Subject: Ratcheting brake caliper spreader

Hello,

We supply hand tools to garages under several labels and want to add a ratcheting brake caliper spreader. It presses the pistons of a disc brake caliper back into their bores so that new pads fit. We expect to sell 20,000 a year, at a middle price, so cost matters but the tool must last.

With the pads out, the tightest caliper on our list leaves a gap of 42 mm, and the widest needs pressing out to 68 mm. Pistons are 30 to 50 mm across, in rows up to 100 mm long, and must go home together, straight and without being turned. The caliper mouth is 130 x 65 mm. Nothing may stand proud of the pressing faces.

A 100 N pull on the handle should give at least 3 kN. On a seized piston people will pull 250 N, and that must not break or bend the tool. It must hold its setting when released, and must not come apart at full opening.

Space is short beside the car. Nothing should reach more than 200 mm from the axis the handle turns on, and a 30 degree swing must be enough to work it. The handle must also pass freely all the way round. Opening by 10 mm should take no more than four full turns. Direction is changed with a thumb, at 5 to 20 N, so that a knock doesn't do it. Please keep the mass under 0.75 kg.

It will live in unheated workshops down to -15 °C, among grease, damp and brake fluid.

We make general hand tools. We and our regular suppliers can cast, forge, machine, press, mould, sinter, weld, heat treat and coat, and we buy catalogue hardware.

Regards

---

**Twenty-six millimetres of travel out of a 42 mm gap**

The tool has to enter 42 mm and reach 68 mm, so it must grow by 26 mm from a very short closed length. That decides the layout. Two flat plates press, and something between them pushes them apart and holds when the hand lets go. A screw does both.

I try one screw first. Two 4 mm plates and a 3 mm flange at each end leave 42 - 8 - 6 = 28 mm for thread. After 26 mm of travel, 2 mm is still engaged, which is one turn of M18 x 2. Two screws of opposite hand, end to end in one hub, do no better: each has 14 mm and gives up 13.

So I put the two threads inside each other. A hub turns in the middle. A right-hand M18 x 2 stud runs in its bore, and a cup-shaped nut runs on its outside with a left-hand M26 x 1 thread. Both use nearly the same length of the tool. One turn opens the plates by 2 + 1 = 3 mm, and ten turns take them from 40 to 70 mm. Fully open, the stud still overlaps its thread by 7.4 mm before lead-in chamfers, and the nut has 5.8 mm.

The pitches are a compromise. Two 1 mm pitches would need five turns for 10 mm, one too many. A 2 mm pitch on the outer thread would cut the hub down to 23.5 mm over a 22.8 mm bore, leaving under 0.4 mm of wall. With the 1 mm pitch the thinnest wall, at the thread relief, is 0.9 mm.

**What the hand turns into thrust**

I take the hand at 140 mm from the axis, so 100 N gives 14 N m. At a friction of 0.15 the stud needs 1.78 N mm per newton of thrust and the nut 2.36, so 14,000 / 4.14 = 3.4 kN; I count on 3.3 kN. A 250 N pull gives 8.5 kN by the same sum. It gives 6.2 kN on dry threads (0.21) and 13.1 kN on very well greased ones (0.09). I size the thrust path for 8.5 kN and look at 13.1 kN where the tool meets its own end stop. The lead angles are 2.2 and 0.7 degrees, so both threads lock themselves.

The stud is hollow, for a reason that follows, and its weakest section is the relief under the flange: 15.4 mm outside, 10.2 mm inside, 105 mm². An off-centre piston loads it worst. A 30 mm piston at the end of a 100 mm row sits 35 mm off the axis, where 8.5 kN gives 297,500 / 290 + 8,500 / 105 = about 1,110 MPa. Hardened C45 yields at about 1,200 MPa. That leaves under a tenth, with the notch not counted, though the relief has a 1.5 mm radius instead of a sharp corner. An M16 stud, with 13.4 mm at the relief, would bear 8.5 kN only up to 19 mm off the axis.

**Keeping two screws in step**

If one jaw turned with the hub, one screw would run ahead of the other. The plates therefore sit on hexagons, and a hexagon key ties nut to stud. It is riveted into the nut's web and slides in a hexagon guide at the stud's end. Its 10 mm foot runs in the stud's bore and meets the back of that guide at 70 mm, so neither jaw can come off. At that stop a full pull on greased threads puts 13.1 kN on the foot. Over the hexagon's outline, 55 mm² at 2 mm thick, that is 236 MPa in shear. The key stays unhardened so that its head can be spun over.

**Plates with a buried fixing**

The plates measure 116 x 55 mm, which spans a 100 mm row and enters the mouth. Each is held by a bought DIN 471 17 x 1 circlip in a recess 25 mm across and 2.5 mm deep. The rim of a 30 mm piston still bears outside it, and the neck ends 0.15 mm below the pressing face, the key's foot 0.1 mm when closed. The thrust goes through a 32 mm flange, which backs the plate beyond the recess. The circlip is loaded only when an off-centre piston prises the plate up: I estimate 1.4 kN on it for 4 kN at 25 mm off the axis, but 8.5 x 19 / 25 = 6.5 kN for 8.5 kN at 35 mm. Both plates are one part, blanked from C45, milled, hardened and blackened.

**A ratchet that clicks before there is any load**

The hub carries a 30-tooth wheel of module 1, a step of 12 degrees. One rocking pawl drives either way, with two teeth in mesh. At 250 N the teeth carry 35,000 / 15 = 2.3 kN between them; a single tooth would take it all. Whether the sintered pawl bears that must still be worked out. A sprung plunger bears on one flank of the pawl's pointed back, and pushing a finger rocks the point past it.

On the return stroke something must hold the hub still. Under load, thread friction does. Before the plates touch, greased threads would let the hub swing back with the handle. A drag spring round the stud therefore pushes the nut away from the hub, with 168 N closed and 110 N open. At a friction of 0.15 I estimate 390 N mm of drag at the least, and at 0.09 about 230, against 193 N mm for a click.

**A thin handle beside the far plate**

A solid steel handle of 180 x 23 x 11 mm would weigh 0.36 kg, half the allowance. I use two 3 mm steel strips, riveted through a polypropylene core that forms the grip. At the neck of the strips 250 N gives about 75 MPa. The strips also carry the hub and trap its wheel. The rivet heads pass the far plate with 1.45 mm to spare when closed, and the gap grows as the tool opens.

**Making it at 20,000 a year**

The volume pays for press tools, a mould and cold forming. Stud, nut and hub are formed close to shape and then finished by cutting; the stud's thread is rolled. The wheel's tooth roots lie at 28.1 mm, just above the 28 mm journals, so the hob runs out over them. The strips are blanked, hardened and nickel plated, and one shape serves both sides. The pawl is a single outline, so it is pressed from powder and sintered. The core is moulded in an impact copolymer, parted in its middle plane, with a slide for each pawl slot. Rivets, pivot and key are cold headed. Their ends are spun over; a press would swell the rivets in the core and the pivot in the pawl. Both springs are coiled, and the plunger is headed and case-hardened.

Assembly starts with one strip, the core, the pawl through an edge slot and its pivot. Hub, plunger, spring and second strip follow, and the rivets and pivot are spun over. Then both screws' threads are packed with grease, the stud is screwed in, the drag spring dropped over it and the nut screwed home, then back by up to a sixth of a turn until the hexagons line up. The key goes through from the stud's end and is riveted. Plates and circlips come last.

**Check against the brief**

The model doesn't yet have the slipping handle asked for below.

- Gap 42 to 68 mm: met, 40 to 70 mm. Lining up the hexagons can add 0.2 mm when closed.
- Piston sizes, mouth and flush faces: met, 116 x 55 mm with nothing proud. A centred 50 mm piston overhangs the 40 mm waist but bears on both sides of it. That pistons aren't turned isn't shown: the key ties the jaws only to each other, and the handle's torque passes through both into the caliper. Whether a lone piston turns with its plate must be worked out and tested; if so, the plates need a stop against the caliper.
- 3 kN at 100 N: met on greased threads, 3.3 kN. Missed on dry ones, 2.5 kN or less. The threads are therefore packed with grease at assembly, and before release that grease must be tested to last and not to wash out in brake fluid.
- 250 N on a seized piston: missed on very well greased threads, and on ordinary ones when a single piston 35 mm off the axis takes it all. The stud has no sure margin there, and 8.5 kN bends the plate over the flange's edge, 19 mm away: 161,500 / 109 = about 1,480 MPa, where hardened C45 yields at about 1,200. Even at 8.5 kN on the axis there is no real margin: I estimate that the plates start to yield at 8.6 to 10 kN on supports 50 mm apart, and pistons set wider bend them more. Very well greased threads exceed that with 13.1 kN, which the stud, too, bears only up to 23 mm off centre. The key's tenon may also yield in twist if it alone keeps a jaw from turning. Before release the handle must be made to slip like a torque wrench, between 14 and 16 N m, for 13.1 x 16 / 35 = 6.0 kN at most, which puts about 780 MPa in the stud and 1,050 MPa in the plate at 35 mm off centre. That adds cost and mass and leaves a seized piston less thrust; the slip's room in the thin handle, the stud's notch, the key's tenon, the circlips with 6.0 x 19 / 25 = 4.6 kN on one side and, for wide-set pistons, the plates must then be checked.
- Holds its setting: met, by lead angles of 2.2 and 0.7 degrees; even at a friction of 0.09 the threads slip back only above 5.9.
- Stays together at full opening: to be tested. I estimate that the key's foot and head hold about 17 kN.
- Must last: not shown. Fatigue in the stud and plates must be worked out, and wear of threads and pawl tested.
- Reach 200 mm: met, 180 mm.
- 30 degree swing: likely, not shown. A 12 degree step, up to 10 degrees of unloaded twist in the drag spring and the pawl's backlash need about 24, or 28 with the key's play. The twist rests on an estimated friction, so it must be measured; a drag spring with fewer coils would cut it.
- Handle free all round: met. One strip passes the stud's flange with 0.45 mm, less 0.15 mm of play. The other lies only 0.05 mm short of the nut's mouth, but its hole is wider than the nut, so they don't rub.
- Four turns for 10 mm: met, 3.3.
- Thumb force 5 to 20 N: open. I estimate 5.5 N when the pawl is well greased and 6.7 N at a friction of 0.15, but the spring's tolerance may use up the 0.5 N to spare and must be worked in. With six working coils the plunger spring would give only 4.1 N on a greased pawl, so it has 4.5: 4.1 x 6 / 4.5 = 5.5 N. That makes the click heavier too, so the drag spring presses harder in step, and has few enough coils, 3.3, to twist no further than an estimated 10 degrees.
- Mass under 0.75 kg: met, about 0.64 kg from the volumes. The slipping handle must stay within the 0.11 kg left.
- Cold, damp and brake fluid: to be tested. Blackening keeps rust off only while oiled; parts that rust need a plated finish.
- Price: not costed.

design.py (build123d, millimetres) builds the pieces and their assembly, and ends with product, the parts list, where each made piece names the folder of its shop programs. Its other words: bodies: what moves as one, the first standing still; joins: how the copies of a body hold; joints: a tree, each at 0 in the pose drawn; after: joints that move first; holds_by: the pair that keeps a setting, or hand, or load; lifted: off the floor for this move; stops: copies that meet at the end of a range; loops: pins that close a linkage; followers: pushed along until they touch; springs: their two ends; order: each copy with the way it comes from, and how far; show: about six seconds of the product at work; stands: false if it is held, hung or bolted down; set: formed after fitting; along: threaded on before the wire is fixed; yearly: how many are made in a year; spec: the ratings, loads, sizes and flows of such a product.

FILE: design.py
"""Ratcheting brake caliper piston spreader, 40 to 70 mm."""
import math

from build123d import *


# Whole tool
CLOSED = 40
TURNS = 10  # of the hub, from closed to open
HANDLE_ANGLE = 31
HAND_FORCE, THRUST = 250, 8500  # newtons: a hand's full pull, and what it puts on a seized piston; 100 N gives 3.3 kN
CHAMFER, THREAD_CHAMFER = 0.3, 0.6

# Pressure plate
PLATE_L, PLATE_H, PLATE_T = 116, 55, 4
PLATE_END, PLATE_WAIST = 30, 40  # height at the ends and in the middle
EAR, EAR_ROOT = (32.8, 28.3), (27.3, 21.2)
PLATE_CORNER, PLATE_NOTCH = 3, 2
PIN_HOLE, PIN_AT = 5.5, (45, -13)
RECESS_D, RECESS_DEPTH = 25, 2.5
FLOOR = PLATE_T - RECESS_DEPTH

# Circlip DIN 471 17 x 1
EXTERNAL_CIRCLIP_T = 1  # ring thickness
EXTERNAL_CIRCLIP_LUG = 3.8  # height of the lugs, across the ring
EXTERNAL_CIRCLIP_B = 2.3  # ring's width opposite the gap
EXTERNAL_CIRCLIP_HOLE = 1.7  # plier holes
EXTERNAL_CIRCLIP_WIDE = 3.4  # width of a lug, along the ring
EXTERNAL_CIRCLIP_GROOVE = 16.2  # groove diameter
EXTERNAL_CIRCLIP_GAP = 7  # gap between the lugs, fitted

# Flange and neck of stud and nut, with the groove for a circlip DIN 471 17 x 1
FLANGE_D, FLANGE_T = 32, 3  # backs the plate outside its recess
HEX_FLATS, HEX_D, HEX_L = 17.2, 19.2, 1.55  # hexagon that keys the plate
HEX_PLAY, HEX_CORNER = 0.2, 2  # the plate's hole, which the circlip covers all round
NECK_D, GROOVE_D, GROOVE_W, GROOVE_LAND = 17, EXTERNAL_CIRCLIP_GROOVE, 1.1, 1.2
NECK_L = HEX_L + GROOVE_W + GROOVE_LAND

# Nut sleeve
NUT_D, NUT_L = 28, 18
NUT_BORE = 13  # the neck's hollow
NUT_WEB = 2  # under that hollow; it holds the key
NUT_THREAD, NUT_PITCH = 26, 1  # M26 x 1 left hand
THREAD_ALLOWANCE = 0.1  # play that outlasts the quench, cut off the pitch diameter of the hub's thread
NUT_DEPTH, NUT_RELIEF_D, RELIEF_W = 16.6, 26.2, 2
NUT_FLOOR = NUT_DEPTH - NUT_L
END_PLAY = 0.2  # from the nut's floor to the ends of hub and stud, when closed

# Hub and ratchet wheel
HUB_D, HUB_BORE, HUB_RELIEF_D = NUT_D, 22.8, 24.6
WEB_L = 10  # inside thread
TEETH, MODULE, PRESSURE_ANGLE, SHIFT = 30, 1, 25, 0.3  # stub teeth with a broad root
WHEEL_D, WHEEL_W = 32.2, 4.2
SHOULDER = CLOSED - 2 * PLATE_T - FLANGE_T - NUT_L  # from the hub's far end to the seat of the nut
HUB_L = SHOULDER + NUT_DEPTH - END_PLAY  # 6 mm of the nut's thread and 7 mm of the stud's stay engaged when fully open
WHEEL_AT = 5.7  # from the hub's far end to the handle's middle plane

# Stud, M18 x 2 right hand
STUD_D, STUD_PITCH, STUD_L = 18, 2, HUB_L
STUD_RELIEF_D, STUD_RELIEF_R = 15.4, 1.5
STUD_BORE = 10.2  # for the key's foot
STROKE = TURNS * (STUD_PITCH + NUT_PITCH)

# Key: riveted into the nut, it slides in the stud and keeps both screws in step; its foot ends the opening
KEY_HEAD_D, KEY_HEAD_H = 10, 1.4  # the round end inside the nut's neck
SINK_D = 8.6  # 90 degree countersink in the nut's web, which the head fills
KEY_FOOT_H = 2  # the foot is as wide as the head
KEY_FLATS, KEY_PLAY = 8, 0.15  # hexagon
TENON_FLATS, TENON_PLAY = 7, 0.1  # hexagon in the nut's web
GUIDE_L = 2.3  # hexagon hole in the stud's end
KEY_L = END_PLAY + GUIDE_L + STROKE  # from its foot to the nut's floor

# Drag spring: round the stud, it loads the nut's thread, and so holds the hub on the return stroke until the plates bear
DRAG_D, DRAG_WIRE, DRAG_COILS, DRAG_FREE = 22.4, 2, 3.3, 46.5
DRAG_FITTED = HUB_L + END_PLAY - WEB_L

# Side plate
SIDE_T, SIDE_W, SIDE_HEAD_R, SIDE_NECK, SIDE_END = 3, 19, 18.2, 32.5, 162
SIDE_BORE, RIVET_HOLE = HUB_D + 0.25, 6.2
GAP = 4.5  # between the side plates, and the width of the pawl's slots
GRIP = GAP + 2 * SIDE_T

# Rivets
RIVETS, PIVOT_AT = (60, 115, 150), 24.5
RIVET_D, HEAD_D, HEAD_H, HEAD_R = 6, 9.6, 2, 0.8
DISH_D, DISH_DEPTH = 7, 0.2  # in each head
PIVOT_D = 8  # shoulder

CORE_T, CORE_DRAFT, CORE_EDGE, CORE_CORNER = 10.8, 4, 0.8, 2
RIM, SEAT_PLAY, SEAT_DRAFT = 1.9, 0.3, 1
BULGE_FROM, BULGE_AT, BULGE_W, TIP_AT, TIP_W = 98.5, 131, 32.8, 180, 7.5
FLUTES, FLUTE_PITCH, FLUTE_R, FLUTE_DEPTH = 6, 6.4, 1.8, 0.8
RUNOUT_L, RUNOUT_SLOPE = 4, 8  # the flutes fade out on the faces
SLOT_FROM, SLOT_TO = 13, 34
CHAMBER_D, SPRING_SLOT_W, CORE_HOLE = 33.6, 4.2, 6.4
RIVET_LAND = 2 * RIVET_D  # solid web from a rivet's centre to the windows and the spring's slot
WINDOWS = [(a + RIVET_LAND, b - RIVET_LAND) for a, b in zip(RIVETS, RIVETS[1:])]  # coring under the side plates
WINDOW_W = 13
CORING_L, CORING_W, CORING_PITCH, CORING_FLOOR = 18, 1.8, (19.5, 23.8), 3.5  # slots in the far face of the grip
TIP_POCKET = [(176.5, 2.2), (160.5, 9.8)]  # in the far face

# Pawl, about its pivot
PAWL_T, PAWL_BORE = 4, PIVOT_D + 0.2
PAWL_ROCK, PAWL_LIFT = 15, 9  # degrees from the middle into the gaps, and back until it clears the teeth
PAWL_BACKLASH = 1.5  # degrees of the wheel
FINGER_AT, FINGER_R = (1, 15.4), 2.1
PAWL_FRONT, PAWL_SHOULDER = (-6.4, 6), (-7.6, 12)
PAWL_CREST = ((-8.7, 6.8), (-9.4, 11))  # two teeth lie under this line and share the load
PAWL_HIP, PAWL_POINT, POINT_R = (4.4, 4.8), 9, 0.5

# Plunger and spring
PLUNGER_D, PLUNGER_L, PLUNGER_AT, PLUNGER_TRAVEL = 4, 10, 32.2, 1.2
SPRING_D, SPRING_WIRE, SPRING_COILS, SPRING_FREE = 4, 0.45, 4.5, 9.6
SPRING_SEAT = RIVETS[0] - RIVET_LAND
SPRING_FITTED = SPRING_SEAT - PLUNGER_AT - PLUNGER_L

UP = (Align.CENTER, Align.CENTER, Align.MIN)


def mirrored(half):
    """A half outline above the x axis, and its mirror image below."""
    return [*half, *[(x, -y) for x, y in reversed(half) if y]]


def near(vertices, points):
    return [v for v in vertices if any(math.dist((abs(v.X), abs(v.Y)), (abs(x), abs(y))) < 0.01 for x, y in points)]


def plate_outline():
    corner = (PLATE_L / 2, PLATE_END / 2)
    with BuildSketch() as outline:
        with BuildLine():
            ThreePointArc(EAR_ROOT, (0, PLATE_WAIST / 2), (-EAR_ROOT[0], EAR_ROOT[1]))
            end = Polyline(mirrored([EAR_ROOT, EAR, corner]))
            mirror(end, Plane.YZ)
            ThreePointArc((EAR_ROOT[0], -EAR_ROOT[1]), (0, -PLATE_WAIST / 2), (-EAR_ROOT[0], -EAR_ROOT[1]))
        make_face()
        fillet(near(outline.vertices(), [EAR, corner]), PLATE_CORNER)
        fillet(near(outline.vertices(), [EAR_ROOT]), PLATE_NOTCH)
    return outline.sketch


def hexagon(flats, corner=0):
    with BuildSketch() as outline:
        RegularPolygon(flats / 2, 6, major_radius=False)
        if corner:
            fillet(outline.vertices(), corner)
    return outline.sketch


def make_pressure_plate():
    """Inner face on z = 0; the recess is in the working face."""
    with BuildPart() as plate:
        with BuildSketch():
            add(plate_outline())
            add(hexagon(HEX_FLATS + HEX_PLAY, HEX_CORNER), mode=Mode.SUBTRACT)
            with Locations(PIN_AT, (-PIN_AT[0], -PIN_AT[1])):
                Circle(PIN_HOLE / 2, mode=Mode.SUBTRACT)
        extrude(amount=PLATE_T)
        with Locations((0, 0, FLOOR)):
            Cylinder(RECESS_D / 2, RECESS_DEPTH, align=UP, mode=Mode.SUBTRACT)
    return plate.part


def turned(profile):
    """A half section of (radius, z) points, revolved about z."""
    with BuildPart() as part:
        with BuildSketch(Plane.XZ):
            Polygon(*profile, align=None)
        revolve(axis=Axis.Z)
    return part.part


def flange_and_neck():
    """The shoulder that pushes the plate is on z = 0."""
    with BuildPart() as part:
        add(turned([(0, -FLANGE_T), (FLANGE_D / 2, -FLANGE_T), (FLANGE_D / 2, 0), (GROOVE_D / 2, 0), (GROOVE_D / 2, HEX_L + GROOVE_W),
                    (NECK_D / 2, HEX_L + GROOVE_W), (NECK_D / 2, NECK_L - CHAMFER), (NECK_D / 2 - CHAMFER, NECK_L), (0, NECK_L)]))
        with BuildSketch():
            add(hexagon(HEX_FLATS))
            Circle(HEX_D / 2, mode=Mode.INTERSECT)
        extrude(amount=HEX_L)
    return part.part


def make_stud():
    """Shoulder on z = 0, thread towards -z."""
    end = -FLANGE_T - STUD_L
    with BuildPart() as stud:
        with Locations((0, 0, end)):
            Cylinder(STUD_D / 2, STUD_L, align=UP)
        with Locations((0, 0, -FLANGE_T - STUD_RELIEF_R)):
            Torus(STUD_RELIEF_D / 2 + STUD_RELIEF_R, STUD_RELIEF_R, mode=Mode.SUBTRACT)
        add(flange_and_neck())
        with Locations((0, 0, end + GUIDE_L)):
            Cylinder(STUD_BORE / 2, CLOSED, align=UP, mode=Mode.SUBTRACT)
        extrude(hexagon(KEY_FLATS + KEY_PLAY), end, mode=Mode.SUBTRACT)
    return stud.part


def make_nut_sleeve():
    """Shoulder on z = 0, mouth towards -z."""
    with BuildPart() as nut:
        add(turned([(0, 0), (0, -NUT_L), (NUT_D / 2 - CHAMFER, -NUT_L), (NUT_D / 2, CHAMFER - NUT_L), (NUT_D / 2, 0)]))
        add(flange_and_neck())
        add(turned([(0, NUT_FLOOR), (NUT_RELIEF_D / 2, NUT_FLOOR), (NUT_RELIEF_D / 2, NUT_FLOOR - RELIEF_W), (NUT_THREAD / 2, NUT_FLOOR - RELIEF_W),
                    (NUT_THREAD / 2, -NUT_L), (0, -NUT_L)]), mode=Mode.SUBTRACT)
        with Locations((0, 0, NUT_FLOOR + NUT_WEB)):
            Cylinder(NUT_BORE / 2, NECK_L, align=UP, mode=Mode.SUBTRACT)
            CounterSinkHole(TENON_FLATS / 2, SINK_D / 2, counter_sink_angle=90)
        extrude(hexagon(TENON_FLATS + TENON_PLAY), NECK_L, both=True, mode=Mode.SUBTRACT)
    return nut.part


def make_key():
    """As set; the shoulder that lies under the nut's web is on z = 0."""
    with BuildPart() as key:
        extrude(hexagon(KEY_FLATS), -KEY_L)
        extrude(hexagon(TENON_FLATS), NUT_WEB)
        with Locations((0, 0, -KEY_L - KEY_FOOT_H)):
            Cylinder(KEY_HEAD_D / 2, KEY_FOOT_H, align=UP)
        Cone(SINK_D / 2 - NUT_WEB, SINK_D / 2, NUT_WEB, align=UP)
        with Locations((0, 0, NUT_WEB)):
            Cylinder(KEY_HEAD_D / 2, KEY_HEAD_H, align=UP)
        fillet(key.edges().sort_by(Axis.Z)[-1], CHAMFER)
    return key.part


def tooth_flank(side):
    """Points of the involute on one side of the gap that lies on the x axis."""
    pitch_r = MODULE * TEETH / 2
    base_r = pitch_r * math.cos(math.radians(PRESSURE_ANGLE))

    def involute(r):
        angle = math.acos(min(base_r / r, 1))
        return math.tan(angle) - angle

    points = []
    for height in (-1.25, -0.5, 0, 0.5, 1):
        r = pitch_r + (height + SHIFT) * MODULE
        angle = (math.pi / 2 - 2 * SHIFT * math.tan(math.radians(PRESSURE_ANGLE))) / TEETH + involute(r) - involute(pitch_r)
        points.append((r * math.cos(angle), side * r * math.sin(angle)))
    return points


def wheel_outline():
    with BuildSketch() as gap:
        with BuildLine():
            left, right = Spline(tooth_flank(1)), Spline(tooth_flank(-1))
            Line(left @ 0, right @ 0)
            Line(left @ 1, right @ 1)
        make_face()
    with BuildSketch() as outline:
        Circle(WHEEL_D / 2)
        with PolarLocations(0, TEETH, 180 / TEETH):
            add(gap.sketch, mode=Mode.SUBTRACT)
    return outline.sketch


def make_hub():
    """Far end on z = 0."""
    with BuildPart() as hub:
        with BuildSketch(Plane.XY.offset(WHEEL_AT - WHEEL_W / 2)):
            add(wheel_outline())
            Circle(STUD_D / 2, mode=Mode.SUBTRACT)
        extrude(amount=WHEEL_W)
        add(turned([(STUD_D / 2, 0), (HUB_D / 2 - CHAMFER, 0), (HUB_D / 2, CHAMFER), (HUB_D / 2, SHOULDER), (HUB_RELIEF_D / 2, SHOULDER),
                    (HUB_RELIEF_D / 2, SHOULDER + RELIEF_W), (NUT_THREAD / 2, SHOULDER + RELIEF_W), (NUT_THREAD / 2, HUB_L - THREAD_CHAMFER),
                    (NUT_THREAD / 2 - THREAD_CHAMFER, HUB_L), (HUB_BORE / 2, HUB_L), (HUB_BORE / 2, WEB_L), (STUD_D / 2, WEB_L)]))
    return hub.part


def head_line(radius, neck_y):
    """Where the taper from the neck touches the round head."""
    angle = math.atan2(neck_y, SIDE_NECK) + math.acos(radius / math.hypot(SIDE_NECK, neck_y))
    return radius * math.cos(angle), radius * math.sin(angle)


def side_outline(play=0):
    radius, half = SIDE_HEAD_R + play, SIDE_W / 2 + play
    touch, end = head_line(radius, half), SIDE_END - SIDE_W / 2
    with BuildSketch() as outline:
        with BuildLine():
            ThreePointArc(touch, (-radius, 0), (touch[0], -touch[1]))
            mirror(Polyline(touch, (SIDE_NECK, half), (end, half)), Plane.XZ)
            ThreePointArc((end, half), (end + half, 0), (end, -half))
        make_face()
        fillet(near(outline.vertices(), [(SIDE_NECK, half)]), 5)
    return outline.sketch


def make_side_plate():
    with BuildPart() as side:
        with BuildSketch():
            add(side_outline())
            Circle(SIDE_BORE / 2, mode=Mode.SUBTRACT)
            with Locations([(x, 0) for x in (PIVOT_AT, *RIVETS)]):
                Circle(RIVET_HOLE / 2, mode=Mode.SUBTRACT)
        extrude(amount=SIDE_T)
    return side.part


def drafted(sketch, height, angle):
    with BuildPart() as part:
        extrude(sketch, height)
        draft(part.faces().sort_by(Axis.Z)[1:-1], Plane.XY, angle)
    return part.part


def make_handle_core():
    """Middle plane, the mould's parting, on z = 0."""
    radius, half = SIDE_HEAD_R + RIM, SIDE_W / 2 + RIM
    touch = head_line(radius, half)
    with BuildPart() as core:
        with BuildSketch(mode=Mode.PRIVATE) as outline:
            with BuildLine():
                ThreePointArc(touch, (-radius, 0), (touch[0], -touch[1]))
                shank = Polyline(touch, (SIDE_NECK, half), (BULGE_FROM, half))
                bulge = ThreePointArc((BULGE_FROM, half), (BULGE_AT, BULGE_W / 2), (TIP_AT, TIP_W / 2))
                mirror([shank, bulge], Plane.XZ)
                Line((TIP_AT, -TIP_W / 2), (TIP_AT, TIP_W / 2))
            make_face()
            along = [BULGE_AT + (k - (FLUTES - 1) / 2) * FLUTE_PITCH for k in range(FLUTES)]
            flutes = [(x, bulge.arc_center.Y + math.sqrt(bulge.radius**2 - (x - bulge.arc_center.X) ** 2)) for x in along]
            with Locations(mirrored([(x, y + FLUTE_R - FLUTE_DEPTH) for x, y in flutes])):
                Circle(FLUTE_R, mode=Mode.SUBTRACT)
            fillet(outline.vertices().filter_by(lambda v: v.X > SLOT_FROM), CORE_CORNER)
        add(drafted(outline.sketch, CORE_T / 2, CORE_DRAFT))
        fillet(core.faces().sort_by(Axis.Z)[-1].edges(), CORE_EDGE)
        for x, y in mirrored(flutes):
            side = math.copysign(1, y)
            with Locations(Pos(x, y - side * RUNOUT_L, CORE_T / 2 + FLUTE_R) * Rot(90 - side * RUNOUT_SLOPE, 0, 0)):
                Cylinder(FLUTE_R, 2 * RUNOUT_L, mode=Mode.SUBTRACT)
        with Locations((0, 0, GAP / 2)):  # seat of the side plate
            add(drafted(side_outline(SEAT_PLAY), CORE_T / 2, -SEAT_DRAFT), mode=Mode.SUBTRACT)
        with BuildSketch():  # rooms in the web
            Circle(CHAMBER_D / 2)
            with Locations((SLOT_FROM, 0)):
                Rectangle(SLOT_TO - SLOT_FROM, 2 * radius, align=(Align.MIN, Align.CENTER))
            Rectangle(SPRING_SEAT, SPRING_SLOT_W, align=(Align.MIN, Align.CENTER))
            with Locations([(x, 0) for x in RIVETS]):
                Circle(CORE_HOLE / 2)
            for start, end in WINDOWS:
                with Locations(((start + end) / 2, 0)):
                    RectangleRounded(end - start, WINDOW_W, 3)
        extrude(amount=GAP / 2, mode=Mode.SUBTRACT)
        mirror(about=Plane.XY)
        with BuildSketch(mode=Mode.PRIVATE) as pockets:  # coring of the grip, from the far face
            Polygon(*mirrored(TIP_POCKET), align=None)
            add(side_outline(RIM), mode=Mode.SUBTRACT)
            fillet(pockets.vertices(), 0.6)
            with Locations((BULGE_AT, 0)), GridLocations(*CORING_PITCH, 2, 2):
                SlotOverall(CORING_L, CORING_W)
        with Locations(Pos(0, 0, CORE_T / 2 - CORING_FLOOR) * Rot(180, 0, 0)):
            add([drafted(face, CORE_T, -SEAT_DRAFT) for face in pockets.faces()], mode=Mode.SUBTRACT)
    return core.part


def pawl_outline():
    """The wheel's own outline, as it lies when the pawl is rocked either way, shapes the teeth."""
    x, y = FINGER_AT
    finger = [(x + FINGER_R, PAWL_SHOULDER[1]), (x + FINGER_R, y), (x - FINGER_R, y), (x - FINGER_R, PAWL_SHOULDER[1])]
    wheel = wheel_outline()
    with BuildSketch() as outline:
        Polygon(*mirrored([(PAWL_POINT, 0), PAWL_HIP, *finger, PAWL_SHOULDER, *reversed(PAWL_CREST), PAWL_FRONT]), align=None)
        fillet(near(outline.vertices(), [(PAWL_POINT, 0)]), POINT_R)
        fillet(near(outline.vertices(), [PAWL_HIP, finger[0], finger[-1], PAWL_SHOULDER, PAWL_FRONT]), 1.5)
        with Locations(mirrored([FINGER_AT])):
            Circle(FINGER_R)
        for side in (1, -1):
            for turn in (0, PAWL_BACKLASH):
                add(Rot(0, 0, -side * PAWL_ROCK) * Pos(-PIVOT_AT, 0) * Rot(0, 0, -side * turn) * wheel, mode=Mode.SUBTRACT)
    return outline.sketch


def make_pawl():
    with BuildPart() as pawl:
        extrude(pawl_outline(), PAWL_T / 2, both=True)
        Hole(PAWL_BORE / 2)
    return pawl.part


def make_rivet():
    """As set, about the middle of its grip."""
    with BuildPart() as rivet:
        Cylinder(RIVET_D / 2, GRIP / 2, align=UP)
        with Locations((0, 0, GRIP / 2)):
            Cylinder(HEAD_D / 2, HEAD_H, align=UP)
        fillet(rivet.edges().sort_by(Axis.Z)[-1], HEAD_R)
        with Locations((0, 0, GRIP / 2 + HEAD_H)):
            Hole(DISH_D / 2, DISH_DEPTH)
        mirror(about=Plane.XY)
    return rivet.part


def make_pivot():
    """A rivet whose shoulder spaces the side plates and carries the pawl."""
    with BuildPart() as pivot:
        add(make_rivet())
        Cylinder(PIVOT_D / 2, GAP)
    return pivot.part


def make_plunger():
    """Nose on z = 0."""
    with BuildPart() as plunger:
        with Locations((0, 0, PLUNGER_D / 2)):
            Sphere(PLUNGER_D / 2)
            Cylinder(PLUNGER_D / 2, PLUNGER_L - PLUNGER_D / 2, align=UP)
    return plunger.part


def tube(outside, bore, length):
    with BuildPart() as part:
        Cylinder(outside / 2, length, align=UP)
        Hole(bore / 2)
    return part.part


def make_spring():
    return tube(SPRING_D, SPRING_D - 2 * SPRING_WIRE, SPRING_FITTED)


def make_drag_spring():
    return tube(DRAG_D, DRAG_D - 2 * DRAG_WIRE, DRAG_FITTED)

def make_external_circlip_ring():
    inner = EXTERNAL_CIRCLIP_GROOVE / 2  # it sits on the groove's floor
    across = EXTERNAL_CIRCLIP_GAP / 2 + EXTERNAL_CIRCLIP_WIDE / 2  # from the middle to a plier hole
    with BuildPart() as ring:
        with BuildSketch() as flat:
            with Locations((0, 0.2 * EXTERNAL_CIRCLIP_B)):
                Circle(inner + 0.8 * EXTERNAL_CIRCLIP_B)  # off centre: the ring thins towards its lugs
            with Locations((-across, -0.6 * inner), (across, -0.6 * inner)):
                Rectangle(EXTERNAL_CIRCLIP_WIDE, inner + EXTERNAL_CIRCLIP_LUG, align=(Align.CENTER, Align.MAX))
            Circle(inner + EXTERNAL_CIRCLIP_LUG, mode=Mode.INTERSECT)
            Circle(inner, mode=Mode.SUBTRACT)
            Rectangle(EXTERNAL_CIRCLIP_GAP, inner + 2 * EXTERNAL_CIRCLIP_LUG, align=(Align.CENTER, Align.MAX), mode=Mode.SUBTRACT)
            fillet(flat.vertices(), 0.15 * EXTERNAL_CIRCLIP_B)
            down = math.sqrt((inner + EXTERNAL_CIRCLIP_LUG - EXTERNAL_CIRCLIP_HOLE) ** 2 - across**2)
            with Locations((-across, -down), (across, -down)):
                Circle(EXTERNAL_CIRCLIP_HOLE / 2, mode=Mode.SUBTRACT)  # for the pliers
        extrude(amount=EXTERNAL_CIRCLIP_T)
    return ring.part


# Places: z runs along the screw, towards the near plate, but FAR's the other way and PLUNGER's along the handle
SCREW = Location((0, CLOSED / 2, PLATE_H / 2), (90, 0, 0))
FAR = SCREW * Pos(0, 0, PLATE_T) * Rot(180, 0, 0)
NEAR = SCREW * Pos(0, 0, CLOSED - PLATE_T)
HUB = SCREW * Pos(0, 0, PLATE_T + FLANGE_T) * Rot(0, 0, HANDLE_ANGLE)
HANDLE = HUB * Pos(0, 0, WHEEL_AT)
PAWL = HANDLE * Pos(PIVOT_AT, 0, 0) * Rot(0, 0, PAWL_ROCK)
PLUNGER = HANDLE * Pos(PLUNGER_AT, 0, 0) * Rot(0, 90, 0)

if __name__ == "__main__":
    plate, clip, side, rivet = make_pressure_plate(), Rot(0, 0, 90) * make_external_circlip_ring(), make_side_plate(), make_rivet()
    assembly = Compound(children=[
        FAR * plate,  # Pressure plate-1
        NEAR * plate,  # Pressure plate-2
        FAR * Pos(0, 0, HEX_L) * clip,  # Circlip-1
        NEAR * Pos(0, 0, HEX_L) * clip,  # Circlip-2
        FAR * make_stud(),  # Stud-1
        NEAR * make_nut_sleeve(),  # Nut sleeve-1
        NEAR * Pos(0, 0, NUT_FLOOR) * make_key(),  # Key-1
        HUB * make_hub(),  # Hub-1
        HUB * Pos(0, 0, WEB_L) * make_drag_spring(),  # Drag spring-1
        HANDLE * make_handle_core(),  # Handle core-1
        HANDLE * Pos(0, 0, -GRIP / 2) * side,  # Side plate-1
        HANDLE * Pos(0, 0, GAP / 2) * side,  # Side plate-2
        *[HANDLE * Pos(x, 0, 0) * rivet for x in RIVETS],  # Rivet
        HANDLE * Pos(PIVOT_AT, 0, 0) * make_pivot(),  # Pivot-1
        PAWL * make_pawl(),  # Pawl-1
        PLUNGER * make_plunger(),  # Plunger-1
        PLUNGER * Pos(0, 0, PLUNGER_L) * make_spring(),  # Spring-1
    ])


def at(place, x=0, y=0, z=0):
    return [round(v, 3) for v in (place * Pos(x, y, z)).position]


def way(x, y):
    """A direction in the handle's plane."""
    turned_way = Vector(x, y).rotate(Axis.Z, HANDLE_ANGLE)
    return [round(turned_way.X, 5), 0, round(turned_way.Y, 5)]


def thread(male, d, pitch, start, end):
    return {"male": male, "d": d, "pitch": pitch, "from": [0, 0, start], "to": [0, 0, end]}


def stroke(angle):
    """The handle drives the hub to this angle, then swings back."""
    return [{"move": {"stud": angle}, "seconds": 0.5}, {"move": {"pawl": -PAWL_LIFT}, "seconds": 0.1},
            {"move": {"ratchet": -angle}, "seconds": 0.4}, {"move": {"pawl": 0}, "seconds": 0.1}]


FRONT, BACK = [0, -1, 0], [0, 1, 0]
BLACK = "blackened steel"
OPEN, SWING = 360 * TURNS, 5 * 360 / TEETH
LAST = OPEN - 360 + 2 * SWING
RIVET_COPIES = [f"Rivet-{k + 1}" for k in range(len(RIVETS))]

product = {
    "name": "Ratcheting brake caliper spreader",
    "yearly": 20000,
    "stands": False,  # held in the hand, then by the caliper
    "pieces": {
        "Pressure plate": {"folder": "pressure_plate", "material": "steel C45", "finish": BLACK},
        "Stud": {"folder": "stud", "material": "steel C45", "finish": BLACK,
                 "threads": [thread(True, STUD_D, STUD_PITCH, -FLANGE_T - 2 * STUD_RELIEF_R, -FLANGE_T - STUD_L)]},
        # The M26 threads of nut and hub are listed without a hand; both are cut left hand
        "Nut sleeve": {"folder": "nut_sleeve", "material": "bolt steel 23MnB4", "finish": BLACK,
                       "threads": [thread(False, NUT_THREAD, NUT_PITCH, -NUT_L, NUT_FLOOR - RELIEF_W)]},
        "Hub": {"folder": "hub", "material": "alloy steel 42CrMo4", "finish": BLACK,
                "threads": [thread(False, STUD_D, STUD_PITCH, 0, WEB_L), thread(True, NUT_THREAD, NUT_PITCH, SHOULDER + RELIEF_W, HUB_L)]},
        "Key": {"folder": "key", "material": "bolt steel 23MnB4", "finish": BLACK, "set": True},
        "Drag spring": {"folder": "drag_spring", "material": "spring steel", "finish": "spring steel"},
        "Handle core": {"folder": "handle_core", "material": "PP", "finish": "#cf2a35 plastic"},
        "Side plate": {"folder": "side_plate", "material": "steel C45", "finish": "nickel"},
        "Rivet": {"folder": "rivet", "material": "cold-heading steel C10C", "finish": "nickel", "set": True},
        "Pivot": {"folder": "pivot", "material": "bolt steel 23MnB4", "finish": "nickel", "set": True},
        "Pawl": {"folder": "pawl", "material": "sintered steel", "finish": BLACK},
        "Plunger": {"folder": "plunger", "material": "case-hardening steel 16MnCr5", "finish": BLACK},
        "Spring": {"folder": "spring", "material": "spring steel", "finish": "spring steel"},
        "Circlip": {"bought": "shaft circlip DIN 471 17 x 1, groove 16.2 x 1.1",
                    "material": "spring steel", "finish": "blackened spring steel", "grams": 0.833},
    },
    "bodies": {
        "far jaw": ["Pressure plate-1", "Circlip-1", "Stud-1"],
        "hub": ["Hub-1", "Drag spring-1"],
        "near jaw": ["Pressure plate-2", "Circlip-2", "Nut sleeve-1", "Key-1"],
        "handle": ["Handle core-1", "Side plate-1", "Side plate-2", *RIVET_COPIES, "Pivot-1", "Spring-1"],
        "pawl": ["Pawl-1"],
        "plunger": ["Plunger-1"],
    },
    "joins": [
        *[[rivet, "Side plate-1", "stake"] for rivet in RIVET_COPIES],
        ["Pivot-1", "Side plate-1", "stake"], ["Pivot-1", "Side plate-2", "stake"],
        ["Key-1", "Nut sleeve-1", "stake"],
        ["Circlip-1", "Stud-1", "snap"], ["Circlip-2", "Nut sleeve-1", "snap"],  # spread with pliers and let into the groove
    ],
    "joints": [
        {"name": "stud", "type": "screw", "on": "far jaw", "moves": "hub", "at": at(HUB), "axis": FRONT, "pitch": STUD_PITCH, "range": [0, OPEN], "lifted": True},
        {"name": "nut", "type": "screw", "on": "hub", "moves": "near jaw", "at": at(HUB), "axis": FRONT, "pitch": -NUT_PITCH, "range": [-OPEN, 0],
         "holds_by": ["Hub-1", "Nut sleeve-1"]},
        {"name": "ratchet", "type": "hinge", "on": "hub", "moves": "handle", "at": at(HANDLE), "axis": FRONT, "lifted": True,
         "after": {"pawl": -PAWL_LIFT}, "holds_by": ["Pawl-1", "Hub-1"]},
        {"name": "pawl", "type": "hinge", "on": "handle", "moves": "pawl", "at": at(PAWL), "axis": FRONT, "range": [-2 * PAWL_ROCK, 0], "holds_by": ["Plunger-1", "Pawl-1"]},
        {"name": "plunger", "type": "slide", "on": "handle", "moves": "plunger", "at": at(PLUNGER), "axis": way(1, 0), "range": [0, PLUNGER_TRAVEL]},
    ],
    # The key slides in the stud and keeps the nut from turning, so a turn of the hub works both screws, 2 + 1 mm
    "loops": [{"type": "slot", "between": ["far jaw", "near jaw"], "at": at(NEAR, KEY_FLATS / 2, 0, NUT_FLOOR - GUIDE_L / 2), "axis": [1, 0, 0], "along": FRONT}],
    "stops": [
        {"joint": "stud", "at": 0, "between": ["Hub-1", "Stud-1"]},
        {"joint": "stud", "at": OPEN, "between": ["Key-1", "Stud-1"]},
        {"joint": "nut", "at": 0, "between": ["Nut sleeve-1", "Hub-1"]},
        {"joint": "pawl", "at": 0, "between": ["Pawl-1", "Hub-1"]},
        {"joint": "pawl", "at": -2 * PAWL_ROCK, "between": ["Pawl-1", "Hub-1"]},
    ],
    "followers": [
        {"joint": "plunger", "between": ["Plunger-1", "Pawl-1"], "toward": -1},
    ],
    "springs": [
        {"copy": "Spring-1", "from": ["plunger", at(PLUNGER, z=PLUNGER_L)], "to": ["handle", at(HANDLE, SPRING_SEAT)]},
        {"copy": "Drag spring-1", "from": ["hub", at(HUB, z=WEB_L)], "to": ["near jaw", at(NEAR, z=NUT_FLOOR)]},
    ],
    "order": [
        {"put": ["Side plate-1"]},
        {"put": ["Handle core-1"], "from": FRONT, "travel": 15},
        {"put": ["Pawl-1"], "path": [way(0.8, 0), way(0, 40)]},
        {"put": ["Pivot-1"], "from": FRONT, "travel": 20},
        {"put": ["Hub-1"], "from": FRONT, "travel": 20},
        {"put": ["Plunger-1"], "from": FRONT, "travel": 15},
        {"put": ["Spring-1"], "from": FRONT, "travel": 15},
        {"put": ["Side plate-2"], "from": FRONT, "travel": 30},
        {"put": RIVET_COPIES, "from": FRONT, "travel": 20},
        {"put": ["Stud-1"], "from": BACK, "travel": 40},  # screwed in
        {"put": ["Drag spring-1"], "from": FRONT, "travel": 25},
        {"put": ["Nut sleeve-1"], "from": FRONT, "travel": 25},  # screwed home against the spring, and back until the hexagons line up
        {"put": ["Key-1"], "from": BACK, "travel": 45},
        {"put": ["Pressure plate-1"], "from": BACK, "travel": 10},
        {"put": ["Circlip-1"], "from": BACK, "travel": 10},
        {"put": ["Pressure plate-2"], "from": FRONT, "travel": 10},
        {"put": ["Circlip-2"], "from": FRONT, "travel": 10},
    ],
    "spec": {
        "size": [None, CLOSED, None],
        "loads": [{"joint": "ratchet", "newtons": HAND_FORCE},
                  {"on": "Pressure plate-2", "newtons": THRUST, "way": BACK}],
    },
    "show": [
        *stroke(SWING),
        *stroke(2 * SWING),
        {"move": {"stud": LAST}, "seconds": 4, "steady": True},
        {"move": {"pawl": -2 * PAWL_ROCK}, "seconds": 0.4},
    ],
}
